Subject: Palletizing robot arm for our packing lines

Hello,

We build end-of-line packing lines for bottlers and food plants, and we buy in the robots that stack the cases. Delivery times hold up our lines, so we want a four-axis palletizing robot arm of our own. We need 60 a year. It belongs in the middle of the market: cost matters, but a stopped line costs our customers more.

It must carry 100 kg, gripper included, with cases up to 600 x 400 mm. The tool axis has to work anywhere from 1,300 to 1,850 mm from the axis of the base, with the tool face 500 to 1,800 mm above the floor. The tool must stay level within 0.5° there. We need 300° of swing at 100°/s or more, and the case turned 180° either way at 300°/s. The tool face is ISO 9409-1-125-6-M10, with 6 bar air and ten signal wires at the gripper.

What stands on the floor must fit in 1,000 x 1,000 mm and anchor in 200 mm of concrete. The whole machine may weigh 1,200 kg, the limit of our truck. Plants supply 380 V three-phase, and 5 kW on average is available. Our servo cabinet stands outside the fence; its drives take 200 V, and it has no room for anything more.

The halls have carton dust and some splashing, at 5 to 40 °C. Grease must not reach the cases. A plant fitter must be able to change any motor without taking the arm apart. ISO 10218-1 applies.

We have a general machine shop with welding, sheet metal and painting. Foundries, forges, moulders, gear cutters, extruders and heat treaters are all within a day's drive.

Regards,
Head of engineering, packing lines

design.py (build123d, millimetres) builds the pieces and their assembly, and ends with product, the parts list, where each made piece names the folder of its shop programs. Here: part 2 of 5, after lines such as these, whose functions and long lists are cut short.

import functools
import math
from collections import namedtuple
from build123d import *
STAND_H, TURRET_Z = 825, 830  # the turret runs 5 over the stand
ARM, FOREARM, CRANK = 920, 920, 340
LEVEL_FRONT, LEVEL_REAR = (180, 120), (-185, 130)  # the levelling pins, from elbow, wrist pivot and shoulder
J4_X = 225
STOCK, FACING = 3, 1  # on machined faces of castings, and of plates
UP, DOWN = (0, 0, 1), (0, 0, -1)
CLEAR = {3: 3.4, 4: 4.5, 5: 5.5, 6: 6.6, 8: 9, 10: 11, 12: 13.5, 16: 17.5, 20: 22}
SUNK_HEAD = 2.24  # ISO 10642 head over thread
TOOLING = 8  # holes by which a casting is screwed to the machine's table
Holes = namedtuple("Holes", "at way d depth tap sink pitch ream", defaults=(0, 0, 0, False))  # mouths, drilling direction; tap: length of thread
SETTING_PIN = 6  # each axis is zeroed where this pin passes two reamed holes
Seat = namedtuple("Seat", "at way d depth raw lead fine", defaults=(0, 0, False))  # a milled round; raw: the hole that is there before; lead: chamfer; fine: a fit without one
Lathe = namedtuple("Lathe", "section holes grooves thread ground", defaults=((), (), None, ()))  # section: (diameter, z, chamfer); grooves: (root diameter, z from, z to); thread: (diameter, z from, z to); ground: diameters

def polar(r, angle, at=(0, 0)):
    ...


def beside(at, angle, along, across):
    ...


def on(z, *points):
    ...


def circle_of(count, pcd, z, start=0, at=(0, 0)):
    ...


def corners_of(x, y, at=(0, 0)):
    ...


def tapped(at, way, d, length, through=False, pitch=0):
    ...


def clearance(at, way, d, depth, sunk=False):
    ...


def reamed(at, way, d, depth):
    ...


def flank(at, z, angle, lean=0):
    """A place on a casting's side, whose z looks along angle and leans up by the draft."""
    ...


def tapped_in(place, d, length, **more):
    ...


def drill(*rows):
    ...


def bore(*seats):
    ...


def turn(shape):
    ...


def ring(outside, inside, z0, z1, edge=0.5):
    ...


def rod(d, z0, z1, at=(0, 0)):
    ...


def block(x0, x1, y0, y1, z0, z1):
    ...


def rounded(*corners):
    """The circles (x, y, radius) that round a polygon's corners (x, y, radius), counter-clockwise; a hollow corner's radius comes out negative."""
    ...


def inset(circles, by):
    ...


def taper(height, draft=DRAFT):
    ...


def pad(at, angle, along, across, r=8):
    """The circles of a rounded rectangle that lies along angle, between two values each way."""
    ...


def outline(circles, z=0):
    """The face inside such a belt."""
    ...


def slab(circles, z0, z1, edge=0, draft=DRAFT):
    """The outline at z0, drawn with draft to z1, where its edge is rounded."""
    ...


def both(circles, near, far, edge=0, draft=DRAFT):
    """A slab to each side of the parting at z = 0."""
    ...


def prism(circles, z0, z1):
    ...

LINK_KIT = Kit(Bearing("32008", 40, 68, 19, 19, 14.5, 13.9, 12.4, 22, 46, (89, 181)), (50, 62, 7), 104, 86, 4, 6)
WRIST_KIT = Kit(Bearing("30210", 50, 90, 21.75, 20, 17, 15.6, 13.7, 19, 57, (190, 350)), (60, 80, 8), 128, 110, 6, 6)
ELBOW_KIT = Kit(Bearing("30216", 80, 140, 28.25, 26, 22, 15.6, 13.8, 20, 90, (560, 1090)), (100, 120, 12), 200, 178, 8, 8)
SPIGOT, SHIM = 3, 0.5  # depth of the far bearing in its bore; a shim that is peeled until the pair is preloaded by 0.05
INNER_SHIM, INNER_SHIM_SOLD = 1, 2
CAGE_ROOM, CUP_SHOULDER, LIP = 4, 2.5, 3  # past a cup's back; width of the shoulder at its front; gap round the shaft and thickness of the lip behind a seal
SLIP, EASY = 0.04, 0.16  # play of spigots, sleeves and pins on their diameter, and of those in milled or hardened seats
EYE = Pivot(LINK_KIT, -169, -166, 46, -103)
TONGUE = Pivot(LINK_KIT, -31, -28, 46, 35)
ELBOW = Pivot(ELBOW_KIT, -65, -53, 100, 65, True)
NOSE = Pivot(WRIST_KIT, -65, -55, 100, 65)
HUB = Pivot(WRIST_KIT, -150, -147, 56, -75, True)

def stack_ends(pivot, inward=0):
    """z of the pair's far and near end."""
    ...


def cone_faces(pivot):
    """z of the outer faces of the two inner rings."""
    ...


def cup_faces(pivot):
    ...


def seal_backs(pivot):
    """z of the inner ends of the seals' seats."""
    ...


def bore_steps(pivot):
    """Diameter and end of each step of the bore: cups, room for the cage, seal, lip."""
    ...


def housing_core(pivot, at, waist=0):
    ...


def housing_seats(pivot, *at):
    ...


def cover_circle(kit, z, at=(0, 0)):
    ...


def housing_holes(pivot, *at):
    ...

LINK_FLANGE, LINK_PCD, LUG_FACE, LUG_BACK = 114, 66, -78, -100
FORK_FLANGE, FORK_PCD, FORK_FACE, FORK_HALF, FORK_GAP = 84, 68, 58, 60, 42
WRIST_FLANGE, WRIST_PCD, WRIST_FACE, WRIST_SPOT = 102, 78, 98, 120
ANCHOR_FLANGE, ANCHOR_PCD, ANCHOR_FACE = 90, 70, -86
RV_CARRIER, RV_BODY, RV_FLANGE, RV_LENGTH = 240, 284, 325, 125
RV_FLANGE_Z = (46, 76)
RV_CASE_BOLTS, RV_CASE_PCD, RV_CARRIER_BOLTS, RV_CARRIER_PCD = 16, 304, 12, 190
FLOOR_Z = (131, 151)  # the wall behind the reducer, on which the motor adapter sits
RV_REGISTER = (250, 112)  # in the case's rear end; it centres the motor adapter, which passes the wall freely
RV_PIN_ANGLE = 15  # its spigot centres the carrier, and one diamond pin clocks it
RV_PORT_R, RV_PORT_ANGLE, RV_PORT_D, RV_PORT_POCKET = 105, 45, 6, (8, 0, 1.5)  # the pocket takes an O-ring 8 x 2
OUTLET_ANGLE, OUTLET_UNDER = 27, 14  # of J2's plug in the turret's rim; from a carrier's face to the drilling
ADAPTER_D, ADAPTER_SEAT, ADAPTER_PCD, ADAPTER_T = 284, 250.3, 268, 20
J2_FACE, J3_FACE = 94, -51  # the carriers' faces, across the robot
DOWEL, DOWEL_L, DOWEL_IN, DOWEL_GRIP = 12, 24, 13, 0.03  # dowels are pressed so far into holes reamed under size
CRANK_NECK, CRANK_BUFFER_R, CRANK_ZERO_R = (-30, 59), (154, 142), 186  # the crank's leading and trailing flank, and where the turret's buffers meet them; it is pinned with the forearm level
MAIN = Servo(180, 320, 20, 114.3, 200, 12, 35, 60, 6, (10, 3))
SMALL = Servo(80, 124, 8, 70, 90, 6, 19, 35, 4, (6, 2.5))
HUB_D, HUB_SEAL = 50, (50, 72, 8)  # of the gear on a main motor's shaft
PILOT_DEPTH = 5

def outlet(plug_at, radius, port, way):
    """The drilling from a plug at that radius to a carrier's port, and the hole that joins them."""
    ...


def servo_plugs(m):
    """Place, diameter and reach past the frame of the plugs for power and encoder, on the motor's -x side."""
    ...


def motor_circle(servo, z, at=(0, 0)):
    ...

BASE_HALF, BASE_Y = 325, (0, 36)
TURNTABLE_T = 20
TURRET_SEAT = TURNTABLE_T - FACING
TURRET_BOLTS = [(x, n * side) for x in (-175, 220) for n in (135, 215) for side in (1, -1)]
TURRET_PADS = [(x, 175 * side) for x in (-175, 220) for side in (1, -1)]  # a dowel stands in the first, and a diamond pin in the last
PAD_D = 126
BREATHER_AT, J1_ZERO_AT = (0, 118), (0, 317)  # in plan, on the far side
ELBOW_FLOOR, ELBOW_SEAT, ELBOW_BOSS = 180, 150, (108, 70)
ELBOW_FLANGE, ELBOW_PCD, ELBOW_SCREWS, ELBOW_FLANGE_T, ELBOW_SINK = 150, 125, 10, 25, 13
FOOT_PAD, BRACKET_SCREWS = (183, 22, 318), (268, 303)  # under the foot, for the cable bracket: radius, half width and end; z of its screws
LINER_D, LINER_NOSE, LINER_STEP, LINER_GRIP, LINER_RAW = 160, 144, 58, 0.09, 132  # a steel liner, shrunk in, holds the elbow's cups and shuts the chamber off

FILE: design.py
# ================================================================ crank; origin on J3
# It is austempered and yields at 500 MPa; at the end of a buffer's stroke the notch at its hub has about 370.
CRANK_AT = (CRANK, 0)
CRANK_HUB_R, CRANK_BOSS_R, CRANK_LIP, CRANK_PARTING, CRANK_RIM = 122, 126, J3_FACE - 6, -22, 18
CRANK_FLANKS = [[(x, y + math.copysign(r, y), -r) for x, r in hollows] for y, hollows in zip(CRANK_NECK, ([(131, 16), (218, 100)], [(117, 16)]))]
CRANK_SIDE = [(0, 0, CRANK_HUB_R), *CRANK_FLANKS[0], (*CRANK_AT, CRANK_NECK[1]), *CRANK_FLANKS[1]]
CRANK_DISHES = [[(0, 0, CRANK_HUB_R - 12), (56, -85, 10), (56, 85, 10)], [(x, sum(CRANK_NECK) / 2, (CRANK_NECK[1] - CRANK_NECK[0]) / 2 - CRANK_RIM) for x in (190, 250)]]  # the root between them is solid
CRANK_PLUG_R = CRANK_BOSS_R - taper(J3_FACE + OUTLET_UNDER - CRANK_PARTING)  # J3's grease outlet, which looks up between the cheeks
CRANK_PLUG = flank(polar(CRANK_PLUG_R, -RV_PORT_ANGLE), J3_FACE + OUTLET_UNDER, -RV_PORT_ANGLE)
CRANK_SEATS = [Seat(on(CRANK_LIP, (0, 0)), UP, RV_CARRIER, J3_FACE - CRANK_LIP, 130, 1), *housing_seats(TONGUE, CRANK_AT)]
CRANK_TOOLING = [Holes(on(CRANK_PARTING + 3, (200, 14), (250, 14), (0, 52), (0, -52), (-52, 0)), DOWN, TOOLING, 16)]
CRANK_HOLES = [tapped(circle_of(RV_CARRIER_BOLTS, RV_CARRIER_PCD, J3_FACE), UP, 16, 36), *housing_holes(TONGUE, CRANK_AT),
               reamed(on(J3_FACE, polar(RV_CARRIER_PCD / 2, -RV_PIN_ANGLE)), UP, DOWEL, 14), reamed(on(TONGUE.far, (CRANK_ZERO_R, 0)), UP, SETTING_PIN, 14),
               *outlet(CRANK_PLUG, CRANK_PLUG_R, (*polar(RV_PORT_R, -RV_PORT_ANGLE), J3_FACE), UP)]


@functools.cache
def crank_casting():
    with BuildPart() as crank:
        add([slab(CRANK_SIDE, CRANK_PARTING, TONGUE.near, 3), slab(CRANK_SIDE, CRANK_PARTING, TONGUE.far, 3)])
        add(slab([(0, 0, CRANK_BOSS_R)], CRANK_PARTING, CRANK_LIP, 3))
        add([slab(dish, TONGUE.near + 1, CRANK_PARTING + 3, 6, 2) for dish in CRANK_DISHES], mode=Mode.SUBTRACT)
        add([slab([(0, 0, 70)], CRANK_LIP - 1, TONGUE.far, 6, 2), housing_core(TONGUE, CRANK_AT, CRANK_PARTING)], mode=Mode.SUBTRACT)
    return crank.part


def make_crank():
    with BuildPart() as crank:
        add(crank_casting())
        bore(*CRANK_SEATS)
        drill(*CRANK_TOOLING, *CRANK_HOLES)
    return crank.part


# ================================================================ wrist box; origin on the wrist pivot, y up
WRIST_HALF, WRIST_WALL, WRIST_FRONT, WRIST_TOP, WRIST_BOTTOM = 100, 9, 323, 84, -93
WRIST_EAR, WRIST_SOLE = 70, -90  # inner faces of the pivot's bosses; machined underside
WRIST_SIDE = rounded((-77, WRIST_BOTTOM, 58), (WRIST_FRONT, WRIST_BOTTOM, 4), (WRIST_FRONT, WRIST_TOP, 4), (-77, WRIST_TOP, 76))
WRIST_LUG = [(130, 70, 10), (292, 76, 10), (*LEVEL_FRONT, 60)]
LUG_CUT, LUG_MILL = (98, 299, 58, 200), 10  # x and y, from and to, of the cut that faces the lug's inner side; the radius that it leaves
LUG_ROOT, WRIST_DECK = (96, 40), (212, 44, 56)  # the lug is thick down to there; a deck ties it to the near wall: x from, y from and to
WRIST_WINDOW = [(x, y, 7) for x, y in corners_of(66, 31, (228, -17))]
FRONT_HOLES = [(-17, 33), (-17, -33)]  # y and z; for the user's fittings
WRIST_OPENING = (84, 313, 88)  # in the floor, for the J4 cartridge: from, to, half width
WRIST_CLIP, WRIST_CLIP_ANGLE = (132, 58), 50  # the screw of the hose's last clip, inside the near wall
J4_PLATE = (74, 322, 100)  # from, to, half width
J4_PLATE_SCREWS, J4_PLATE_DOWELS, WRIST_DOWEL = [(x, 94 * side) for x in (100, 195, 300) for side in (1, -1)], [(120, 94), (280, -94)], 6
WRIST_NEAR_SEATS = [Seat(on(WRIST_HALF, (0, 0)), DOWN, WRIST_SPOT, WRIST_HALF - WRIST_FACE, 52, 0.5), Seat(on(WRIST_FACE, (0, 0)), DOWN, WRIST_KIT.seal[0], WRIST_FACE - WRIST_EAR + 0.5, 52, 1)]
WRIST_FAR_SEATS = [Seat(on(-WRIST_HALF, (0, 0)), UP, WRIST_KIT.seal[0], WRIST_HALF - WRIST_EAR + 0.5, 52, 1), Seat(on(LUG_BACK, LEVEL_FRONT), UP, LINK_KIT.seal[0], LUG_FACE - LUG_BACK + STOCK + 0.5, 42)]
WRIST_HOLES = [tapped(circle_of(4, WRIST_PCD, WRIST_FACE), DOWN, 8, 31, True), tapped(circle_of(4, LINK_PCD, LUG_BACK, 0, LEVEL_FRONT), UP, 8, 25, True),
               tapped([(x, WRIST_SOLE, n) for x, n in J4_PLATE_SCREWS], (0, 1, 0), 6, 15), tapped(on(WRIST_HALF, WRIST_CLIP), DOWN, 6, WRIST_WALL + 2, True),
               reamed([(x, WRIST_SOLE, -y) for x, y in J4_PLATE_DOWELS], (0, 1, 0), WRIST_DOWEL, 11), tapped([(WRIST_FRONT, *p) for p in FRONT_HOLES], (-1, 0, 0), 6, 15, True)]


def wrist_outside():
    with BuildPart() as box:
        add(both(WRIST_SIDE, WRIST_HALF, -WRIST_HALF, 3, 1.1))
        add(slab(WRIST_LUG, 0, LUG_BACK, 2, 1.1))
    return box.part


@functools.cache
def wrist_room():
    """The inside, open to the top, the rear and the floor, with its windows."""
    inner = WRIST_HALF - WRIST_WALL
    with BuildPart() as room:
        add(both(rounded((-110, -120, 10), (40, -120, 10), (40, WRIST_BOTTOM + 24, 5), (WRIST_FRONT - 10, WRIST_BOTTOM + 24, 5), (WRIST_FRONT - 10, 210, 10), (-110, 210, 10)), inner, -inner, 4, 1))
        add(both(rounded((WRIST_OPENING[0], -120, 6), (WRIST_OPENING[1] + 1, -120, 6), (WRIST_OPENING[1] + 1, -50, 6), (WRIST_OPENING[0], -50, 6)), WRIST_OPENING[2], -WRIST_OPENING[2], 3, 1))
        add([slab([(0, 0, 56)], side * WRIST_HALF, side * WRIST_EAR, 3) for side in (1, -1)], mode=Mode.SUBTRACT)
        add(slab(pad((0, 0), 0, (LUG_ROOT[0], WRIST_FRONT + 20), (LUG_ROOT[1], 230)), LUG_BACK, LUG_FACE + STOCK), mode=Mode.SUBTRACT)
        add([slab(pad((0, 0), 0, (WRIST_DECK[0], WRIST_FRONT + 20), WRIST_DECK[1:], 5), side * WRIST_HALF, 0, 0, 1) for side in (1, -1)], mode=Mode.SUBTRACT)
        add([both(WRIST_WINDOW, WRIST_HALF + 20, -WRIST_HALF - 20, 0, 1.1), both([(0, 0, 28)], WRIST_HALF + 20, -WRIST_HALF - 20), slab([(*LEVEL_FRONT, 23)], 0, LUG_BACK - 20)])
    return room.part


def make_wrist_box():
    with BuildPart() as box:
        add(wrist_outside())
        add(wrist_room(), mode=Mode.SUBTRACT)
        add(block(J4_PLATE[0] - 2, WRIST_FRONT + 5, WRIST_SOLE - 10, WRIST_SOLE, -WRIST_HALF - 5, WRIST_HALF + 5), mode=Mode.SUBTRACT)
        add(Rot(90, 0, 0) * prism([(x, LUG_FACE + LUG_MILL, LUG_MILL) for x in LUG_CUT[:2]], -LUG_CUT[3], -LUG_CUT[2]), mode=Mode.SUBTRACT)
        bore(*WRIST_NEAR_SEATS, *WRIST_FAR_SEATS)
        drill(*WRIST_HOLES)
    return box.part


# ================================================================ stand
LEG, TUBE_WALL, TUBE_R, LOW_RAIL_H = 90, 5, 8, 70
LEG_AT, RAIL_L = 270, 450
STAND_PLATE = 25
TOP_UNDER, LOW_TOP = STAND_H - STAND_PLATE, STAND_PLATE + LOW_RAIL_H
LEG_L = TOP_UNDER - STAND_PLATE
LEG_HOLES = [tapped([(-28, LEG / 2, LEG_L / 2 + side * 158) for side in (1, -1)], (0, -1, 0), 5, TUBE_WALL + 2, True),  # they are the vents for welding too
             tapped([(12, LEG / 2, LEG_L / 2)], (0, -1, 0), 5, TUBE_WALL + 2, True)]
TIE_BASE = (34, 2)  # side and thickness; one sits on a rear leg
BOX_SCREW_X, EARTH_X, TRAY_SCREW_X = 150, 100, 108
TOP_RAIL_HOLES = [tapped([(x, LEG / 2, 0) for x in (EARTH_X, BOX_SCREW_X, -BOX_SCREW_X)], (0, -1, 0), 5, TUBE_WALL + 2, True)]  # for the earth screw and the box; in three rails they look down, as vents
LOW_RAIL_HOLES = [tapped(on(LOW_RAIL_H / 2, (TRAY_SCREW_X, 0), (-TRAY_SCREW_X, 0)), DOWN, 5, TUBE_WALL + 2, True)]
Plate = namedtuple("Plate", "circles thickness seats holes slots", defaults=((), (), ()))  # lies on z = 0; slots: lists of circles
ANCHOR = (60, 123)
FOOT_PLATE = Plate(rounded((-135, -100, 5), (145, -100, 5), (145, 145, 5), (110, 180, 5), (-135, 180, 5)), STAND_PLATE,
                   holes=[clearance(on(STAND_PLATE, ANCHOR), DOWN, 20, STAND_PLATE + 1), tapped(on(STAND_PLATE, (112, 78)), DOWN, 16, STAND_PLATE + 4, True)])

# the J1 reducer
J1_BODY, J1_FLANGE, J1_FLANGE_T, J1_PCD, J1_BOLTS = 310, 347, 28, 329, 18
J1_CARRIER, J1_SPIGOT, J1_CARRIER_PCD, J1_CARRIER_BOLTS = 260, 130, 210, 16
J1_REAR, J1_REAR_PILOT, J1_REAR_PCD = 708, 200, 290
J1_INPUT, J1_INPUT_BORE, J1_INPUT_PCD = 125, 76, 100
J1_SEAT, J1_FACE, J1_SPIGOT_H, J1_RATIO = 775, TURRET_Z + FACING, 6, 35
J1_DOWEL = (0, -82)

# The stop of J1: a dog under the turntable meets a buffered post 166 degrees to each side
# The sleeve takes a bump at teaching speed. A crash at full speed, load and reach has 2500 J: the soft post bends by 28 degrees at 100 kN, and the dog stays on it.
# Flange and screws bear twice that. The post comes out downward, inside the stand, and is then renewed. It fits either rear corner, and a second one narrows the sector.
STOP_R, STOP_ANGLE, POST_ANGLES, DOG = 220, 225, (135, 225), (60, 45, 20)
POST_D, POST_HOLE, POST_FLANGE, POST_PCD = 42, 74, (120, 22), 98  # the hole in the seat plate leaves it room to bend
POST_TOP, POST_BUFFER = 79, (63, 36, 36)  # over the plate's underside; the sleeve's outside, bore and height
POST_STEP = POST_TOP - POST_BUFFER[2]
STOP_POST = Lathe([(0, -POST_FLANGE[1]), (POST_FLANGE[0], -POST_FLANGE[1], 1), (POST_FLANGE[0], 0, 0.5), (POST_HOLE - EASY, 0), (POST_HOLE - EASY, 3, 1), (POST_D + 6, 3), (POST_D + 1.6, 4.6), (POST_D, 8),
                   (POST_D, POST_STEP, 0.5), (POST_BUFFER[1], POST_STEP), (POST_BUFFER[1], POST_TOP, 2), (0, POST_TOP)],
                  [clearance(circle_of(4, POST_PCD, -POST_FLANGE[1], 45), UP, 12, POST_FLANGE[1] + 1)])

# The reducer stands in a plate between the rails, which is faced and bored in one set-up after welding
SEAT_T, SEAT_FACED = 30, 28
SEAT_PLATE = Plate([(x, y, 5) for x, y in corners_of(RAIL_L / 2 - 5, RAIL_L / 2 - 5)], SEAT_T,
                   [Seat(on(SEAT_T, (0, 0)), DOWN, J1_FLANGE + 5, SEAT_T - SEAT_FACED, J1_BODY - 6), Seat(on(SEAT_FACED, (0, 0)), DOWN, J1_BODY, SEAT_FACED, J1_BODY - 6, 1),
                    Seat(on(SEAT_T, *(polar(STOP_R, angle) for angle in POST_ANGLES)), DOWN, POST_HOLE, SEAT_T, POST_HOLE - 8, 1)],
                   [Holes(on(SEAT_T, *corners_of(205, 90), *corners_of(90, 205)), DOWN, TOOLING, SEAT_T + 1),
                    tapped([p for angle in POST_ANGLES for p in circle_of(4, POST_PCD, SEAT_T, angle + 45, polar(STOP_R, angle))], DOWN, 12, SEAT_T + 4, True),
                    tapped(circle_of(J1_BOLTS, J1_PCD, SEAT_FACED), DOWN, 12, SEAT_FACED + 4, True)])
TOP_PLATE = Plate([(x, y, 5) for x, y in corners_of(BASE_HALF - 5, BASE_HALF - 5)], STAND_PLATE,
                  holes=[Holes(circle_of(4, 620, STAND_PLATE, 10), DOWN, TOOLING, STAND_PLATE + 1), reamed(on(STAND_PLATE, J1_ZERO_AT), DOWN, SETTING_PIN, 15)],
                  slots=[[(x, y, 210) for x, y in corners_of(75, 75)]])  # the dog runs in its opening, and the holes lie under the turret
TRAY_T = 10
TRAY_SCREWS, TRANSFORMER_FEET = corners_of(TRAY_SCREW_X, LEG_AT), corners_of(45, 212)
TRAY = Plate([(x, y, 5) for x, y in corners_of(125, 290)], TRAY_T, holes=[clearance(on(TRAY_T, *TRAY_SCREWS), DOWN, 5, TRAY_T + 1), tapped(on(TRAY_T, *TRANSFORMER_FEET), DOWN, 8, TRAY_T + 3, True)])


def box_tube(plane, width, height, length):
    with BuildSketch(plane) as section:
        RectangleRounded(width, height, TUBE_R)
        RectangleRounded(width - 2 * TUBE_WALL, height - 2 * TUBE_WALL, TUBE_R - TUBE_WALL, mode=Mode.SUBTRACT)
    return Solid.extrude(section.sketch.face(), plane.z_dir * length)


def make_leg():
    with BuildPart() as leg:
        add(box_tube(Plane.XY, LEG, LEG, LEG_L))
        drill(*LEG_HOLES)
    return leg.part


def make_top_rail():
    with BuildPart() as rail:
        add(box_tube(Plane.YZ.offset(-RAIL_L / 2), LEG, LEG, RAIL_L))
        drill(*TOP_RAIL_HOLES)
    return rail.part


def make_low_rail():
    with BuildPart() as rail:
        add(box_tube(Plane.YZ.offset(-RAIL_L / 2), LEG, LOW_RAIL_H, RAIL_L))
        drill(*LOW_RAIL_HOLES)
    return rail.part


def cut_plate(shape):
    with BuildPart() as plate:
        extrude(outline(shape.circles), shape.thickness, dir=UP)
        for slot in shape.slots:
            extrude(outline(slot), shape.thickness, dir=UP, mode=Mode.SUBTRACT)
        bore(*shape.seats)
        drill(*shape.holes)
    return plate.part


def make_foot_plate():
    return cut_plate(FOOT_PLATE)


def make_top_plate():
    return cut_plate(TOP_PLATE)


def make_seat_plate():
    return cut_plate(SEAT_PLATE)


def make_tray():
    return cut_plate(TRAY)


def make_stop_dog():
    with BuildPart() as dog:
        Box(*DOG)
    return dog.part


# ================================================================ connector box; z = 0 on the rear rail, y up
BOX_HALF, BOX_DEPTH, SHEET, BEND_R = (250, 100), 100, 2, 2  # a channel, welded tight to two ends and a frame
FRAME_W, FRAME_T, PANEL_T = 15, 6, 3
GASKET_T, GASKET_SET = 3, 2  # free and fitted
PANEL_Z = BOX_DEPTH + FRAME_T + GASKET_SET
BOX_DROP = 60  # of its middle under the rail's
BOX_SCREWS = [(side * BOX_SCREW_X, BOX_DROP) for side in (1, -1)]
EARTH_AT, PANEL_EARTH_AT = (-EARTH_X, BOX_DROP), (-160, 50)
PANEL_SCREWS = [(round(i * (BOX_HALF[0] - FRAME_W / 2), 1), j * (BOX_HALF[1] - FRAME_W / 2)) for j, row in ((1, (1, 1 / 3)), (0, (1,)), (-1, (1, 1 / 3))) for k in row for i in (k, -k)]
Port = namedtuple("Port", "at socket gland", defaults=(0,))  # threads of the socket in the panel, and of the gland behind it in the box's back
PORT_PITCH, PORT_ROWS, KEY_FLAT = 66, (-50, 35), 1  # a flat keeps each socket from turning
PORTS = {name: Port((PORT_PITCH * (k - 3), PORT_ROWS[0]), *threads) for k, (name, *threads) in enumerate(
    [("J1", 40, 25), ("encoders", 32, 25), ("J2", 40, 25), ("J4", 25, 40), ("J3", 40, 25), ("supply", 32, 20), ("return", 40, 25)])}
PORTS |= {name: Port((PORT_PITCH * k, PORT_ROWS[1]), thread) for name, k, thread in (("user", -1, 16), ("air", 0, 14), ("battery", 3, 24))}
PORT_PLAY = 0.3
STANDOFF_D, STANDOFF_H = 4.2, 8
BOARD_SIZE, BOARD_T, BOARD_AT, BOARD_HOLES = (80, 50), 1.6, (80, 50), corners_of(35, 20)
BATTERY_PLUG, ENCODER_PLUGS, PLUG_H = (-32, 0), [(x, -9) for x in range(-16, 21, 12)], 7  # JST PH for the battery and XH for the encoders, so that no lead fits the other kind
STANDOFFS = [beside(BOARD_AT, 0, *hole) for hole in BOARD_HOLES]
BOX_BACK_HOLES = [(CLEAR[5], [*BOX_SCREWS, EARTH_AT]), (STANDOFF_D, STANDOFFS), *((port.gland + PORT_PLAY, [port.at]) for port in PORTS.values() if port.gland)]
BOX_RIM = [(x, y, 1) for x, y in corners_of(BOX_HALF[0] - 1, BOX_HALF[1] - 1)]
BOX_MOUTH = [(x, y, 5) for x, y in corners_of(BOX_HALF[0] - FRAME_W - 5, BOX_HALF[1] - FRAME_W - 5)]
BOX_INNER = BOX_HALF[1] - SHEET
BOX_END = Plate(rounded((-BOX_INNER, SHEET, BEND_R), (BOX_INNER, SHEET, BEND_R), (BOX_INNER, BOX_DEPTH, 0.5), (-BOX_INNER, BOX_DEPTH, 0.5)), SHEET)
BOX_FRAME = Plate(BOX_RIM, FRAME_T, holes=[tapped(on(FRAME_T, *PANEL_SCREWS), DOWN, 5, FRAME_T + 2, True)], slots=[BOX_MOUTH])
PANEL = Plate(BOX_RIM, PANEL_T, slots=[[(*p, CLEAR[5] / 2)] for p in (*PANEL_SCREWS, PANEL_EARTH_AT)])
PANEL_PORTS = [(port.at, port.socket + PORT_PLAY) for port in PORTS.values()]


def flatted(d, z0, z1, at=(0, 0)):
    return Pos(*at) * (rod(d, z0, z1) - block(d / 2 - KEY_FLAT, d, -d, d, z0, z1))


def make_connector_box():
    side, low = BOX_HALF[1] - SHEET / 2, SHEET / 2
    with BuildPart() as box:
        with BuildLine(Plane.YZ) as middle:
            FilletPolyline((-side, BOX_DEPTH), (-side, low), (side, low), (side, BOX_DEPTH), radius=BEND_R + SHEET / 2)
        with BuildSketch(Plane(middle.wire() @ 0, (1, 0, 0), middle.wire() % 0)):
            Rectangle(2 * BOX_HALF[0], SHEET)
        sweep(path=middle.wire())
        add([rod(d, 0, SHEET, p) for d, points in BOX_BACK_HOLES for p in points], mode=Mode.SUBTRACT)
    return box.part


def make_box_end():
    return cut_plate(BOX_END)


def make_box_frame():
    return cut_plate(BOX_FRAME)


def make_connector_panel():
    with BuildPart() as panel:
        add(cut_plate(PANEL))
        add([flatted(d, 0, PANEL_T, at) for at, d in PANEL_PORTS], mode=Mode.SUBTRACT)
    return panel.part


def make_battery_board():
    with BuildPart() as board:
        with BuildSketch():
            Rectangle(*BOARD_SIZE)
            with Locations(*BOARD_HOLES):
                Circle(1.6, mode=Mode.SUBTRACT)
        extrude(amount=BOARD_T)
    return board.part


# ================================================================ J1 gears; origin on J1 at the pan's rim, x toward the motor
MODULE, BACKLASH, PRESSURE_ANGLE = 2.5, 0.1, 20
CENTRE_TEETH, IDLER_TEETH, PINION_TEETH = 96, 39, 24
IDLER_AT = (MODULE * (CENTRE_TEETH + IDLER_TEETH) / 2, 0)
PINION_AT = (IDLER_AT[0] + MODULE * (IDLER_TEETH + PINION_TEETH) / 2, 0)
GEAR_LINE = 10  # its angle in the stand
TEETH_Z = (-25, -5)
GEAR_PLATE_T = 10
PAN_Z = J1_REAR - GEAR_PLATE_T
PAN_FLANGE, PAN_FLOOR, PAN_UNDER, PAN_BOSS, PAN_MOTOR = -12, -31, -39, -47, -68
IDLER_PIN, IDLER_PIN_L, IDLER_BORE, IDLER_SEAT, THRUST_T = 25, 60, 32, -29, 1
IDLER_GRIP, CUP_GRIP = 0.07, 0.04  # of the pin in the pan, and of the needle cup in the idler
TUBE_D, TUBE_SEAL, TUBE_PCD, TUBE_FLANGE_T = 70, (70, 90, 10), 92, 8
PAN_SEAL_Z = PAN_MOTOR + 18
PAN_PAD = [(x, y, 22) for x, y in corners_of(72, 72, PINION_AT)]
PAN_RIM = [(0, 0, 158), (PINION_AT[0] + 72, -86, 26), (PINION_AT[0] + 72, 86, 26)]
PAN_ROOM = [(0, 0, 128), (PINION_AT[0] + 72, -72, 12), (PINION_AT[0] + 72, 72, 12)]
PAN_SCREWS = [(305, 103), (305, -103), (150, 124), (150, -124), *(polar(147, a) for a in (90, 135, 180, 225, 270))]
PAN_PIN, PAN_DOWEL = 8, polar(147, 170)  # the idler's pin locates the pan on the gear plate, and a diamond pin clocks it
PAN_PLUGS = [(-60, 75), (120, -75)]  # the drain, and the nipple that fills pan and reducer up to the breather
PAN_TOP_SEATS = [Seat(on(PAN_FLOOR, (0, 0)), DOWN, TUBE_SEAL[1], TUBE_SEAL[2], 68, 0.5), Seat(on(PAN_FLOOR - TUBE_SEAL[2], (0, 0)), DOWN, J1_INPUT_BORE, PAN_FLOOR - TUBE_SEAL[2] - PAN_BOSS + 0.5, 68),
                 Seat(on(IDLER_SEAT + STOCK, IDLER_AT), DOWN, 50, STOCK), Seat(on(IDLER_SEAT, IDLER_AT), DOWN, IDLER_PIN - IDLER_GRIP, IDLER_SEAT + IDLER_PIN_L - GEAR_PLATE_T, 0, 0.5)]
PAN_UNDER_SEATS = [Seat(on(PAN_MOTOR, PINION_AT), UP, MAIN.pilot, PILOT_DEPTH, 76, 0.5), Seat(on(PAN_MOTOR + PILOT_DEPTH, PINION_AT), UP, TUBE_SEAL[1], PAN_SEAL_Z - PAN_MOTOR - PILOT_DEPTH, 76, 0.5)]
PAN_TOOLING = [clearance(on(PAN_FLANGE, *PAN_SCREWS), UP, 6, STOCK + 1 - PAN_FLANGE), tapped(on(PAN_UNDER, *PAN_PLUGS), UP, 10, 11, True, 1)]
PAN_HOLES = [tapped(motor_circle(MAIN, PAN_MOTOR, PINION_AT), UP, 12, 24), Holes(on(0, PAN_DOWEL), DOWN, PAN_PIN - DOWEL_GRIP, 9, ream=True)]
GEAR_PLATE_SCREWS = clearance(circle_of(8, J1_REAR_PCD, 0, 22.5), UP, 8, GEAR_PLATE_T + 1, True)
GEAR_PLATE = Plate(PAN_RIM, GEAR_PLATE_T, [Seat(on(GEAR_PLATE_T, (0, 0)), DOWN, J1_REAR_PILOT, GEAR_PLATE_T, J1_REAR_PILOT - 3, 0.5)],
                   [GEAR_PLATE_SCREWS, tapped(on(0, *PAN_SCREWS), UP, 6, GEAR_PLATE_T + 2, True), Holes(on(0, IDLER_AT), UP, IDLER_PIN, GEAR_PLATE_T + 2, ream=True), Holes(on(0, PAN_DOWEL), UP, PAN_PIN, 7, ream=True)])
tip = lambda teeth: MODULE * (teeth + 2)
CENTRE_GEAR = Lathe([(J1_INPUT_BORE, TEETH_Z[0], 0.5), (tip(CENTRE_TEETH), TEETH_Z[0]), (tip(CENTRE_TEETH), TEETH_Z[1]), (145, TEETH_Z[1]), (145, -1, 0.5), (J1_INPUT, -1, 0.5), (J1_INPUT, TEETH_Z[1]), (J1_INPUT_BORE, TEETH_Z[1], 0.5)],
                    [clearance(circle_of(8, J1_INPUT_PCD, TEETH_Z[0]), UP, 8, 21, True)], ground=[J1_INPUT])
IDLER_Z = (IDLER_SEAT + THRUST_T, -THRUST_T - 0.2)
IDLER = Lathe([(IDLER_BORE, IDLER_Z[0], 0.5), (44, IDLER_Z[0], 0.5), (44, TEETH_Z[0]), (tip(IDLER_TEETH), TEETH_Z[0]), (tip(IDLER_TEETH), TEETH_Z[1]), (44, TEETH_Z[1]), (44, IDLER_Z[1], 0.5), (IDLER_BORE, IDLER_Z[1], 0.5)], ground=[IDLER_BORE])
PINION_Z = (PAN_MOTOR + MAIN.collar, PAN_MOTOR + MAIN.reach + 0.5)  # its end on the shaft's collar, and the end washer's seat
PINION_LAND, PINION_NECK = TUBE_SEAL[0], -45  # the land is wider than the teeth, so that the motor comes out through its seal
PINION_COLLAR, END_WASHER_D, END_WASHER_T, END_GROOVE = 53, 46, 6, (42.8, 1.5, 4.5)  # an O-ring 42 x 2 on the end washer shuts the keyway
PINION_TOP = PINION_Z[1] + END_WASHER_T
PINION = Lathe([(MAIN.shaft, PINION_Z[0], 0.5), (PINION_LAND, PINION_Z[0], 0.5), (PINION_LAND, PINION_NECK, 1.5), (tip(PINION_TEETH), PINION_NECK), (tip(PINION_TEETH), TEETH_Z[1]), (PINION_COLLAR, TEETH_Z[1]),
                (PINION_COLLAR, PINION_TOP, 0.5), (END_WASHER_D, PINION_TOP, 1), (END_WASHER_D, PINION_Z[1]), (MAIN.shaft, PINION_Z[1], 0.5)], grooves=[(HUB_D, PINION_NECK, TEETH_Z[0])], ground=[MAIN.shaft, PINION_LAND])
KEYWAY_TO = MAIN.shaft / 2 + MAIN.key[1] + 0.3  # DIN 6885
END_WASHER = Lathe([(0, 0), (END_WASHER_D - EASY, 0, 0.3), (END_WASHER_D - EASY, END_WASHER_T, 0.3), (0, END_WASHER_T)], [clearance(on(END_WASHER_T, (0, 0)), DOWN, 8, END_WASHER_T + 1, True)], [END_GROOVE])
TUBE_TOP, TUBE_FOOT = J1_FACE + J1_SPIGOT_H - PAN_Z, PAN_BOSS - 3

CABLE_TUBE = Lathe([(62, TUBE_FOOT, 1.5), (TUBE_D - SLIP, TUBE_FOOT, 1.5), (TUBE_D - SLIP, TUBE_TOP), (108, TUBE_TOP, 0.5), (108, TUBE_TOP + TUBE_FLANGE_T, 0.5), (62, TUBE_TOP + TUBE_FLANGE_T, 3)],
                   [clearance(circle_of(4, TUBE_PCD, TUBE_TOP + TUBE_FLANGE_T, 45), DOWN, 5, TUBE_FLANGE_T + 1)])
TURNTABLE_SCREWS = clearance(circle_of(J1_CARRIER_BOLTS, J1_CARRIER_PCD, TURNTABLE_T, 180 / J1_CARRIER_BOLTS), DOWN, 12, TURNTABLE_T + 1, True)
TURNTABLE_WAISTS = [(22, 360, -190), (-340, 0, -170), (22, -360, -190), (360, 0, -160)]
TURNTABLE_DOWELS = [(x, -n) for x, n in TURRET_PADS[::3]]
# It is faced where it lies on the carrier, and under the turret's pads.
TURNTABLE = Plate([circle for k, waist in zip((2, 0, 1, 3), TURNTABLE_WAISTS) for circle in ((*TURRET_PADS[k], PAD_D / 2 + 1), waist)], TURNTABLE_T,
                  [Seat(on(0, (0, 0)), UP, J1_CARRIER + 4, FACING, J1_SPIGOT - 6), Seat(on(FACING, (0, 0)), UP, J1_SPIGOT, TURNTABLE_T - FACING, J1_SPIGOT - 6, 0.5), Seat(on(TURNTABLE_T, *TURRET_PADS), DOWN, PAD_D + 6, FACING)],
                  [Holes(on(TURNTABLE_T, *corners_of(120, 120)), DOWN, TOOLING, TURNTABLE_T + 1), TURNTABLE_SCREWS, tapped(on(TURRET_SEAT, *TURRET_BOLTS), DOWN, 16, TURRET_SEAT + 4, True),
                   reamed(on(TURRET_SEAT, *TURNTABLE_DOWELS), DOWN, DOWEL - DOWEL_GRIP, DOWEL_IN + 1), reamed(on(FACING, J1_DOWEL), UP, DOWEL - DOWEL_GRIP, DOWEL_IN + 1), Holes(on(TURNTABLE_T, BREATHER_AT), DOWN, 16, TURNTABLE_T + 1)])


def tooth_gaps(teeth):
    """What the hob takes from the blank; a tooth stands on +x."""
    pitch, alpha = MODULE * teeth / 2, math.radians(PRESSURE_ANGLE)
    base, root, top = pitch * math.cos(alpha), pitch - 1.25 * MODULE, pitch + 1.2 * MODULE
    involute = lambda r: math.tan(a := math.acos(min(base / r, 1))) - a
    half = lambda r: math.degrees((math.pi * MODULE / 2 - BACKLASH) / (2 * pitch) + involute(pitch) - involute(r))
    start, step = max(base, root), 360 / teeth
    flanks = [on(TEETH_Z[0], *(polar(r, at + side * half(r)) for r in (start + (top - start) * (k / 5) ** 1.5 for k in range(6)))) for at, side in ((0, 1), (step, -1))]
    floor = [flanks[0][0], *(on(TEETH_Z[0], polar(root, half(root)), polar(root, step - half(root))) if root < base else ()), flanks[1][0]]
    gap = Face(Wire([*map(Edge.make_spline, map(list, flanks)), *Wire.make_polygon(floor, close=False).edges(), Edge.make_line(flanks[0][-1], flanks[1][-1])]))
    return [Rot(0, 0, k * step) * Solid.extrude(gap, (0, 0, TEETH_Z[1] - TEETH_Z[0])) for k in range(teeth)]


def make_centre_gear():
    with BuildPart() as gear:
        turn(CENTRE_GEAR)
        add(tooth_gaps(CENTRE_TEETH), mode=Mode.SUBTRACT)
    return gear.part


def make_idler():
    with BuildPart() as gear:
        turn(IDLER)
        add(tooth_gaps(IDLER_TEETH), mode=Mode.SUBTRACT)
    return gear.part


def make_pinion():
    with BuildPart() as gear:
        turn(PINION)
        add(tooth_gaps(PINION_TEETH), mode=Mode.SUBTRACT)
        add(block(0, KEYWAY_TO, -MAIN.key[0] / 2, MAIN.key[0] / 2, PINION_Z[0], TEETH_Z[1]), mode=Mode.SUBTRACT)
    return gear.part


def gear_pan_core():
    return slab(PAN_ROOM, STOCK, PAN_FLOOR, 3, 2).cut(slab([(*IDLER_AT, 23)], PAN_FLOOR - 1, IDLER_SEAT + STOCK, 0, 3)).fuse(slab(PAN_ROOM, STOCK, 25))


@functools.cache
def gear_pan_outside():
    with BuildPart() as pan:
        add(slab(PAN_RIM, STOCK, PAN_FLANGE))
        add([slab(inset(PAN_ROOM, -9), 0, PAN_UNDER, 5), slab([(0, 0, 57)], PAN_FLOOR, PAN_BOSS, 3), slab([(*IDLER_AT, 23)], PAN_FLOOR, PAN_BOSS - 10, 3), slab(PAN_PAD, 0, PAN_MOTOR - STOCK)])
        add([slab([(0, 0, 35)], PAN_BOSS - 1, PAN_FLOOR, 0, 2), slab([(*PINION_AT, 40)], PAN_MOTOR - STOCK - 1, PAN_FLOOR, 0, 2)], mode=Mode.SUBTRACT)
    return pan.part


def make_gear_pan():
    with BuildPart() as pan:
        add(gear_pan_outside())
        add(gear_pan_core(), mode=Mode.SUBTRACT)
        add([block(-200, 400, -200, 200, 0, 10), block(-200, 400, -200, 200, PAN_MOTOR - 10, PAN_MOTOR)], mode=Mode.SUBTRACT)
        bore(*PAN_TOP_SEATS, *PAN_UNDER_SEATS)
        drill(*PAN_TOOLING, *PAN_HOLES)
    return pan.part


def make_gear_plate():
    return cut_plate(GEAR_PLATE)


def make_turntable():
    return cut_plate(TURNTABLE)


# ================================================================ turned pieces of the shoulder drives
MOTOR_FACE = FLOOR_Z[1] + ADAPTER_T
ADAPTER_FOOT, ADAPTER_SEAL, ADAPTER_GROOVE = 137, 150, (245.2, 142, 146)  # the groove takes an O-ring 245 x 3
ADAPTER_SCREWS = clearance(circle_of(8, ADAPTER_PCD, MOTOR_FACE, 22.5), DOWN, 8, ADAPTER_T + 1)
ADAPTER_INLET, ADAPTER_CLIP = (-107, 0), (108, 0)  # the grease nipple, beside a plain flank of the motor; the screw of a hose clip
ADAPTER_PILOT, ADAPTER_SKIRT = RV_REGISTER[0] - 0.03, (230, RV_REGISTER[1] + 1)  # the skirt's bore and end
MOTOR_ADAPTER = Lathe([(56, ADAPTER_FOOT, 0.5), (ADAPTER_SKIRT[0], ADAPTER_FOOT), (*ADAPTER_SKIRT, 0.5), (ADAPTER_PILOT, ADAPTER_SKIRT[1], 1), (ADAPTER_PILOT, FLOOR_Z[1]), (ADAPTER_D, FLOOR_Z[1], 0.5), (ADAPTER_D, MOTOR_FACE, 1),
                       (MAIN.pilot, MOTOR_FACE, 0.5), (MAIN.pilot, MOTOR_FACE - PILOT_DEPTH), (HUB_SEAL[1], MOTOR_FACE - PILOT_DEPTH, 1), (HUB_SEAL[1], ADAPTER_SEAL), (56, ADAPTER_SEAL, 0.5)],
                      [ADAPTER_SCREWS, tapped(motor_circle(MAIN, MOTOR_FACE), DOWN, 12, 23), Holes(on(MOTOR_FACE, ADAPTER_INLET), DOWN, 10, MOTOR_FACE - ADAPTER_FOOT + 1, 12, 0, 1), tapped(on(MOTOR_FACE, ADAPTER_CLIP), DOWN, 6, 12),
                       *(tapped_in(flank(polar(ADAPTER_D / 2, angle), MOTOR_FACE - ADAPTER_T / 2, angle), 8, 10) for angle in (0, -30))], [ADAPTER_GROOVE])
HOUSING_D = 330
HOUSING_SCREWS = clearance(circle_of(RV_CASE_BOLTS, RV_CASE_PCD, FLOOR_Z[1], 11.25), DOWN, 12, FLOOR_Z[1] - RV_FLANGE_Z[1] + 1)
J3_HOUSING = Lathe([(RV_BODY, RV_FLANGE_Z[1], 1), (HOUSING_D, RV_FLANGE_Z[1], 1.5), (HOUSING_D, FLOOR_Z[1], 1.5), (ADAPTER_SEAT, FLOOR_Z[1], 1), (ADAPTER_SEAT, FLOOR_Z[0], 0.5), (RV_BODY, FLOOR_Z[0])],
                   [HOUSING_SCREWS, tapped(circle_of(8, ADAPTER_PCD, FLOOR_Z[1], 22.5), DOWN, 8, 12)])

# ================================================================ cable bracket; it turns with the arm, and a gland in it grips each of J2's cables in front of its plug
BRACKET_T, BRACKET_THREADS = 6, (25, 16)
BRACKET_GLANDS = [(round(J2_FACE + MOTOR_FACE + z), 0) for z, _, _ in servo_plugs(MAIN)]
CABLE_BRACKET = Plate([(BRACKET_SCREWS[0] - 8, -14, 6), (*BRACKET_GLANDS[0], 22), (*BRACKET_GLANDS[1], 16), (*BRACKET_GLANDS[0], 22), (BRACKET_SCREWS[0] - 8, 14, 6)], BRACKET_T,
                      holes=[clearance(on(BRACKET_T, *((x, 0) for x in BRACKET_SCREWS)), DOWN, 6, BRACKET_T + 1), *(tapped(on(BRACKET_T, p), DOWN, d, BRACKET_T + 4, True, 1.5) for p, d in zip(BRACKET_GLANDS, BRACKET_THREADS))])


def make_cable_bracket():
    return cut_plate(CABLE_BRACKET)


# ================================================================ pins, sleeves, spacers and covers of the pivots
NUT_PITCH, NUT_END, NUT_RING_T = 1.5, 10.5, 4  # ISO 2982 locknuts; the shaft ends so far past the housing's face; a ring keeps the nut off the cage
NIPPLE, NIPPLE_PITCH = 10, 1
CAP_T, CAP_ROOM, SLEEVE_END = 18, 12, 10
NIPPLE_WELL, WELL_PLUG, HUB_NIPPLE = (24, 45), 20, (0, 30)  # the elbow's own nipple lies in the shaft's end, behind a plug in the cap
GRIP = 0.015  # bearing seats are m5


def nut_end(pivot):
    """Section, groove and thread of a shaft's end under a locknut."""
    d, end, cone = pivot.kit.bearing.bore, pivot.face - NUT_END, cone_faces(pivot)[0]
    return [(0, end), (d, end, 1.5), (d, cone + 0.5), (d + GRIP, cone + 2.5)], (d - 2.3, cone, cone + 3), (d, end, cone)


def middle_of(pivot):
    return sum(cone_faces(pivot)) / 2


def abutment(pivot, side, land):
    """From an inner ring's small end, on the far (0) or near (1) side, under its cage to the seal's land."""
    d, step, clear = pivot.kit.bearing.abutment, cone_faces(pivot)[side], stack_ends(pivot, 1 - CAGE_ROOM)[side]
    return [(d, step, 0.5), (d, clear), (land, clear, 1)]


def eye_pin(flange, z0, z1, screws):
    """A pin that stands out of a lug and carries a link's eye."""
    (end, groove, thread), d, land = nut_end(EYE), LINK_KIT.bearing.bore + GRIP, LINK_KIT.seal[0]
    return Lathe([*end, (d, cone_faces(EYE)[1]), *abutment(EYE, 1, land), (land, z0), (flange, z0, 0.5), (flange, z1, 1), (0, z1)], [screws], [groove], thread, [d, land])


def fork_pin(pivot, flange, pcd, face, thick, screw, far, *more):
    """A pin through both cheeks of a fork; a sleeve and a screw in its end clamp the inner rings."""
    d, land, end, top, mid = pivot.kit.bearing.bore + GRIP, pivot.kit.seal[0] - SLIP, far + SLEEVE_END + 2, face + thick, middle_of(pivot)
    holes = [clearance(circle_of(4, pcd, top), DOWN, screw, thick + 1, True), tapped(on(end, (0, 0)), UP, 12, 28),
             Holes(on(top, (0, 0)), DOWN, NIPPLE, top - mid - 2, 9, 0, NIPPLE_PITCH), Holes([(round(d) / 2 - 1, 0, mid + 1)], (-1, 0, 0), 4, round(d) / 2 - 1), *(tapped(on(top, p), DOWN, 6, 10) for p in more)]
    section = [(0, end), (d, end, 2), (d, cone_faces(pivot)[1]), *abutment(pivot, 1, land), (land, face), (flange, face, 0.5), (flange, top, 1), (0, top)]
    return Lathe(section, holes, [(round(d) - 2, mid - 2, mid + 4)], None, [d, land])


def end_sleeve(pivot, far):
    d, land = pivot.kit.bearing.bore + GRIP + SLIP, pivot.kit.seal[0] - SLIP
    section = [(0, far), (land, far, 1), *abutment(pivot, 0, land)[::-1], (d, cone_faces(pivot)[0], 0.5), (d, far + SLEEVE_END), (0, far + SLEEVE_END)]
    return Lathe(section, [clearance(on(far, (0, 0)), UP, 12, SLEEVE_END + 1, True)], ground=[land, d])


def collared_spacer(pivot):
    """Between inner rings that stand face to face; its collar keeps it in the middle of the bore until the pin comes."""
    b = pivot.kit.bearing
    half, inside, hub, collar = pivot.stack / 2 - b.width, b.bore + 0.1, b.bore + 10, b.outside - 1
    section = [(inside, -half, 1), (hub, -half, 0.3), (hub, -2.5), (collar, -2.5, 0.3), (collar, 2.5, 0.3), (hub, 2.5), (hub, half, 0.3), (inside, half, 1)]
    return Lathe(section, [Holes([(collar / 2, 0, 0)], (-1, 0, 0), 3, (collar - b.bore) / 2 + 1), Holes(circle_of(4, (hub + collar) / 2, 2.5), DOWN, 5, 6)])


def inner_spacer(pivot):
    """Between inner rings that stand back to back, with the shim beside it."""
    b = pivot.kit.bearing
    half = pivot.stack / 2 - b.cone
    return Lathe(ring(b.abutment, b.bore + 0.1, INNER_SHIM - half, half), [Holes([(b.abutment / 2, 0, 0)], (-1, 0, 0), 4, 6)])


def outer_spacer(pivot, inside):
    half = pivot.stack / 2 - pivot.kit.bearing.width
    return Lathe(ring(pivot.kit.bearing.outside - 0.2, inside, -half, half))


def cover_screws(kit, thick):
    return clearance(cover_circle(kit, -thick), UP, kit.screw, thick + 1, True)


def cover_rim(pivot, thick, inside):
    """With the spigot that presses on the far cup, through the shim if the pair stands face to face; z = 0 on the housing's face."""
    kit, reach = pivot.kit, cup_faces(pivot)[0] - pivot.face - SHIM * (not pivot.back_to_back)
    return [(kit.cover, -thick, 1), (kit.cover, 0, 0.5), (kit.bearing.outside - EASY, 0), (kit.bearing.outside - EASY, reach, 0.5), (inside, reach, 0.3)]


def cap(pivot, room, nipple_at, *more):
    """Shuts a bore over a locknut."""
    feed = tapped(on(-CAP_T, nipple_at), UP, NIPPLE, CAP_T - CAP_ROOM + 2, True, NIPPLE_PITCH)
    return Lathe([(0, -CAP_T), *cover_rim(pivot, CAP_T, room), (room, -CAP_ROOM), (0, -CAP_ROOM)], [cover_screws(pivot.kit, CAP_T), feed, *more])


def seal_cover(pivot):
    """The same with a lip seal, where a sleeve passes."""
    (shaft, seal_d, width), back = pivot.kit.seal, seal_backs(pivot)[0] - pivot.face
    room, floor = bore_steps(pivot)[1][0], back - width
    step = [(room, back), (seal_d, back, 0.5)] * pivot.back_to_back
    return Lathe([(shaft + 2 * LIP, floor - LIP, 0.5), *cover_rim(pivot, LIP - floor, room), *step, (seal_d, floor), (shaft + 2 * LIP, floor, 0.5)], [cover_screws(pivot.kit, LIP - floor)])


def elbow_liner():
    steps, outside = bore_steps(ELBOW), LINER_D + LINER_GRIP
    starts, top = [ELBOW.face, *(end for _, end in steps)], steps[-1][1]
    inside = [p for z, (d, end) in zip(starts, steps) for p in ((d, z, 1 if z == ELBOW.face else 0.3), (d, end))]
    return Lathe([*inside, (LINER_NOSE, top, 0.5), (LINER_NOSE, LINER_STEP), (outside, LINER_STEP, 1.5), (outside, ELBOW.face, 0.5)])


def elbow_shaft():
    (((_, end), *nose), groove, thread), big, small, land = nut_end(HUB), ELBOW_KIT.bearing.bore, WRIST_KIT.bearing.bore, ELBOW_KIT.seal[0]
    step, under, flange, floor = cone_faces(ELBOW)[1], ELBOW_SEAT - ELBOW_FLANGE_T, ELBOW_FLANGE - EASY, end + NIPPLE_WELL[1]
    holes = [tapped(circle_of(ELBOW_SCREWS, ELBOW_PCD, ELBOW_SEAT), DOWN, 12, ELBOW_FLANGE_T + 4, True), Holes(on(floor, (0, 0)), UP, NIPPLE, 3 - floor, 9, 0, NIPPLE_PITCH), Holes([(big / 2 - 1, 0, 0)], (-1, 0, 0), 5, big / 2 - 1)]
    section = [(0, floor), (NIPPLE_WELL[0], floor), (NIPPLE_WELL[0], end, 0.5), *nose, (small + GRIP, SHAFT_STEP), (big + GRIP, SHAFT_STEP, 1), (big + GRIP, step), (land, step, 2), (land, under),
               (flange, under, 1), (flange, ELBOW_SEAT, 1), (0, ELBOW_SEAT)]
    return Lathe(section, holes, [groove, (big - 2, -3, 3)], thread, [small + GRIP, big + GRIP, land])


def elbow_sleeve():
    """Between the inner rings of forearm and triangle; two seals run on it."""
    (big, small), (near, far) = (kit.bearing.bore + EASY for kit in (ELBOW_KIT, WRIST_KIT)), (cone_faces(ELBOW)[0], cone_faces(HUB)[1])
    lands = ELBOW_KIT.seal[0], WRIST_KIT.seal[0]
    return Lathe([(small, far, 0.5), (lands[1], far, 1), (lands[1], SLEEVE_STEP), (lands[0], SLEEVE_STEP, 1), (lands[0], near, 1.5), (big, near, 0.5), (big, SHAFT_STEP - 2), (small, SHAFT_STEP - 2, 0.5)], ground=lands)


SHAFT_STEP, SLEEVE_STEP = -54, -71
LINK_PIN = eye_pin(LINK_FLANGE, LUG_FACE, LUG_FACE + 8, clearance(circle_of(4, LINK_PCD, LUG_FACE + 8), DOWN, 8, 9, True))
ANCHOR_PIN = eye_pin(ANCHOR_FLANGE - 2 * EASY, LUG_BACK, ANCHOR_FACE, clearance(circle_of(6, ANCHOR_PCD, LUG_BACK), UP, 8, ANCHOR_FACE - LUG_BACK + 1, True))
FORK_PIN, FORK_SLEEVE = fork_pin(TONGUE, FORK_FLANGE, FORK_PCD, FORK_FACE, 8, 6, -FORK_HALF), end_sleeve(TONGUE, -FORK_HALF)
WRIST_PIN, WRIST_SLEEVE = fork_pin(NOSE, WRIST_FLANGE, WRIST_PCD, WRIST_FACE, 10, 8, -WRIST_HALF, (0, 22)), end_sleeve(NOSE, -WRIST_HALF)
ELBOW_SHAFT, ELBOW_SLEEVE, ELBOW_LINER = elbow_shaft(), elbow_sleeve(), elbow_liner()
LINK_SPACER, WRIST_SPACER, HUB_SPACER, ELBOW_SPACER = collared_spacer(EYE), collared_spacer(NOSE), inner_spacer(HUB), inner_spacer(ELBOW)
HUB_RING, ELBOW_RING = outer_spacer(HUB, 80), outer_spacer(ELBOW, 125)
NUT_RING = Lathe(ring(LINK_KIT.bearing.abutment, LINK_KIT.bearing.bore + 0.1, 0, NUT_RING_T, 0.3))
LINK_CAP, HUB_CAP = cap(EYE, 61, (0, 0)), cap(HUB, bore_steps(HUB)[1][0], HUB_NIPPLE, tapped(on(-CAP_T, (0, 0)), UP, WELL_PLUG, CAP_T - CAP_ROOM + 3, True, 1.5))
LINK_COVER, WRIST_COVER, ELBOW_COVER = map(seal_cover, (TONGUE, NOSE, ELBOW))

# ================================================================ J4 cartridge; origin on J4 at the wrist's sole, z up but for the flange
J4_PLATE_T, J4_RATIO = 12, 50
WAVE_BODY, WAVE_FLANGE, WAVE_FLANGE_T, WAVE_PCD, WAVE_BORE = 138, 170, 10, 158, 46
WAVE_OUTPUT, WAVE_FACE, WAVE_OUTPUT_PCD, WAVE_INPUT, WAVE_INPUT_PCD, WAVE_SPIGOT = 120, -15, 96, 72, 62, 52
WAVE_DOWEL, J4_ZERO_AT = (0, WAVE_OUTPUT_PCD / 2), (-74.5, 0)
BELT_PITCH, BELT_TEETH, BELT_W, PULLEY_TEETH, PULLEY_Z = 5, 76, 15, (30, 50), (16, 35)  # 200 N at the peak torque; the belt bears 270
PULLEY_R = [teeth * BELT_PITCH / (2 * math.pi) for teeth in PULLEY_TEETH]
BELT_RUN = BELT_PITCH * (BELT_TEETH - sum(PULLEY_TEETH) / 2) / 2
J4_MOTOR_AT = (-(BELT_RUN + math.sqrt(BELT_RUN ** 2 - 2 * (PULLEY_R[1] - PULLEY_R[0]) ** 2)) / 2, 0)
BRIDGE_W, BRIDGE_H, BRIDGE_WALL, BRIDGE_L = 168, 46, 10, 84
STAY_FEET = [(-20, -60), (20, -60)]
BRIDGE_FEET = corners_of(20, (BRIDGE_W - BRIDGE_WALL) / 2, (-10, 0))
BRIDGE_SEATS = [Seat(on(BRIDGE_H, (0, 0)), DOWN, SMALL.pilot, BRIDGE_WALL, 0, 0.5)]
BRIDGE_HOLES = [tapped(motor_circle(SMALL, BRIDGE_H), DOWN, SMALL.screw, BRIDGE_WALL + 2, True), tapped(on(0, *BRIDGE_FEET), UP, 5, 16), tapped(on(BRIDGE_H, *STAY_FEET), DOWN, 4, BRIDGE_WALL + 2, True)]
BRIDGE_SCREWS = [(J4_MOTOR_AT[0] + x, y) for x, y in BRIDGE_FEET]  # in slots, which tension the belt
WRIST_PLATE = Plate([(x - J4_X, y, 6) for x, y in corners_of((J4_PLATE[1] - J4_PLATE[0]) / 2 - 6, J4_PLATE[2] - 6, (sum(J4_PLATE[:2]) / 2, 0))], J4_PLATE_T,
                    [Seat(on(J4_PLATE_T, (0, 0)), DOWN, WAVE_BODY, J4_PLATE_T, WAVE_BODY - 3, 0.5)],
                    [clearance(on(0, *((x - J4_X, y) for x, y in J4_PLATE_SCREWS)), UP, 6, J4_PLATE_T + 1), tapped(circle_of(12, WAVE_PCD, J4_PLATE_T, 15), DOWN, 5, J4_PLATE_T + 2, True),
                     reamed(on(J4_PLATE_T, *((x - J4_X, y) for x, y in J4_PLATE_DOWELS)), DOWN, WRIST_DOWEL - DOWEL_GRIP, J4_PLATE_T + 2), reamed(on(0, J4_ZERO_AT), UP, SETTING_PIN, 9)],
                    [[(x - 4, y, 3), (x + 4, y, 3)] for x, y in BRIDGE_SCREWS])
TOOL_FACE, TOOL_D, TOOL_PILOT = -31, 160, (80, 8)
# Air and signals cross J4 in a swivel; a stay holds its head by two flats, in a slot that lets the bridge slide.
SWIVEL_D, SWIVEL_FLANGE, SWIVEL_PCD, SWIVEL_FLATS, SWIVEL_TOP = 42, 64, 52, 36, 52
SWIVEL_Z = (TOOL_FACE + TOOL_PILOT[1], TOOL_FACE + TOOL_PILOT[1] + 3)  # of its flange
TOOL_LINES = (10, -10)  # x of socket and air coupling, and of their lines
STAY_SCREWS = [beside(J4_MOTOR_AT, 0, *p) for p in STAY_FEET]
SWIVEL_STAY = Plate(rounded((-117, -70, 6), (8, -70, 25), (33, -30, 25), (33, 26, 8), (-33, 26, 8), (-33, -50, 10), (-117, -50, 6)), SHEET,
                    slots=[[(x, y, 3) for x, y in corners_of(SWIVEL_D / 2 + 1, SWIVEL_FLATS / 2 - 2.8)], *([(*p, CLEAR[4] / 2)] for p in STAY_SCREWS)])
# The tool's face is ISO 9409-1-125-6-M10.
TOOL_FLANGE = Lathe([(TOOL_PILOT[0], TOOL_FACE, 0.5), (TOOL_D, TOOL_FACE, 1), (TOOL_D, WAVE_FACE + 2, 1), (WAVE_OUTPUT, WAVE_FACE + 2, 0.5), (WAVE_OUTPUT, WAVE_FACE), (SWIVEL_D + 0.1, WAVE_FACE, 0.5), (SWIVEL_D + 0.1, SWIVEL_Z[1], 0.5),
                     (SWIVEL_FLANGE + 0.5, SWIVEL_Z[1]), (SWIVEL_FLANGE + 0.5, SWIVEL_Z[0], 0.5), (TOOL_PILOT[0], SWIVEL_Z[0])],
                    [clearance(circle_of(12, WAVE_OUTPUT_PCD, TOOL_FACE, 15), UP, 6, WAVE_FACE - TOOL_FACE + 1, True), tapped(circle_of(6, 125, TOOL_FACE, 30), UP, 10, 21, True), reamed(on(TOOL_FACE, (62.5, 0)), UP, 10, 20),
                     reamed(on(TOOL_FACE, J4_ZERO_AT), UP, SETTING_PIN, 20), reamed(on(WAVE_FACE, WAVE_DOWEL), DOWN, WRIST_DOWEL - DOWEL_GRIP, 7), tapped(circle_of(3, SWIVEL_PCD, SWIVEL_Z[1], 90), UP, 4, 7, True)])


def make_swivel_stay():
    return cut_plate(SWIVEL_STAY)


def make_wrist_plate():
    return cut_plate(WRIST_PLATE)


def make_motor_bridge():
    with BuildPart() as bridge:
        add(block(-BRIDGE_L / 2, BRIDGE_L / 2, -BRIDGE_W / 2, BRIDGE_W / 2, 0, BRIDGE_H))
        add(block(-BRIDGE_L, BRIDGE_L, BRIDGE_WALL - BRIDGE_W / 2, BRIDGE_W / 2 - BRIDGE_WALL, 0, BRIDGE_H - BRIDGE_WALL), mode=Mode.SUBTRACT)
        bore(*BRIDGE_SEATS)
        drill(*BRIDGE_HOLES)
    return bridge.part


def turned(shape):
    with BuildPart() as piece:
        turn(shape)
    return piece.part


def make_end_washer():
    return turned(END_WASHER)


def make_cable_tube():
    return turned(CABLE_TUBE)


def make_motor_adapter():
    return turned(MOTOR_ADAPTER)


def make_j3_housing():
    return turned(J3_HOUSING)


def make_elbow_shaft():
    return turned(ELBOW_SHAFT)


def make_elbow_sleeve():
    return turned(ELBOW_SLEEVE)


def make_link_pin():
    return turned(LINK_PIN)


def make_anchor_pin():
    return turned(ANCHOR_PIN)


def make_fork_pin():
    return turned(FORK_PIN)


def make_fork_sleeve():
    return turned(FORK_SLEEVE)


def make_wrist_pin():
    return turned(WRIST_PIN)


def make_wrist_sleeve():
    return turned(WRIST_SLEEVE)


def make_link_spacer():
    return turned(LINK_SPACER)


def make_hub_spacer():
    return turned(HUB_SPACER)


def make_wrist_spacer():
    return turned(WRIST_SPACER)


def make_elbow_spacer():
    return turned(ELBOW_SPACER)


def make_link_cap():
    return turned(LINK_CAP)


def make_hub_cap():
    return turned(HUB_CAP)


def make_link_cover():
    return turned(LINK_COVER)


def make_wrist_cover():
    return turned(WRIST_COVER)


def make_elbow_cover():
    return turned(ELBOW_COVER)


def make_tool_flange():
    return turned(TOOL_FLANGE)


def make_stop_post():
    return turned(STOP_POST)


def make_elbow_liner():
    return turned(ELBOW_LINER)


def make_elbow_ring():
    return turned(ELBOW_RING)


def make_hub_ring():
    return turned(HUB_RING)


def make_nut_ring():
    return turned(NUT_RING)


# ================================================================ bought parts
CAP_HEAD = {3: (5.5, 2.5), 4: (7, 3), 5: (8.5, 4), 6: (10, 5), 8: (13, 6), 10: (16, 8), 12: (18, 10), 16: (24, 14)}  # head, key
SUNK_KEY = {4: 2.5, 6: 4, 8: 5, 12: 8}
HEX_HEAD = {8: (13, 5.3), 16: (24, 10)}  # across flats, height
WASHER = {8: (8.4, 16, 1.6), 16: (17, 30, 3), 20: (21, 37, 3)}
PLUGS = {10: (1, 8, 5, 3), 20: (1.5, 10, 10, 19)}  # pitch, length, key, grams
CLIP_RING, CLIP_FOOT = (-22, 22), 2.2  # the hose's middle, beside the screw and over the foot


def hexagon(across, z0, z1):
    return Solid.extrude(Face(Wire.make_polygon(on(z0, *(polar(across / math.sqrt(3), 60 * k) for k in range(6))))), (0, 0, z1 - z0))


def body_of(*section, less=(), plus=()):
    """A bought part from its section (diameter, z), with what is cut from it or stands on it."""
    with BuildPart() as part:
        turn(Lathe(section))
        for extra in plus:
            add(extra)
        for cut in less:
            add(cut, mode=Mode.SUBTRACT)
    return part.part


def cap_screw(d, length):
    head, key = CAP_HEAD[d]
    return body_of((0, -length), (d, -length, 0.6), (d, 0), (head, 0), (head, d, 0.08 * d), (0, d), less=[hexagon(key, 0.45 * d, d)])


def sunk_screw(d, length):
    return body_of((0, -length), (d, -length, 0.1 * d), (d, (1 - SUNK_HEAD) * d / 2), (SUNK_HEAD * d, 0), (0, 0), less=[hexagon(SUNK_KEY[d], -0.4 * d, 0)])


def hex_bolt(d, length):
    return body_of((0, -length), (d, -length, 0.6), (d, 0), (0, 0), plus=[hexagon(HEX_HEAD[d][0], 0, HEX_HEAD[d][1])])


def washer(inside, outside, thick):
    return body_of((inside, 0), (outside, 0), (outside, thick), (inside, thick))
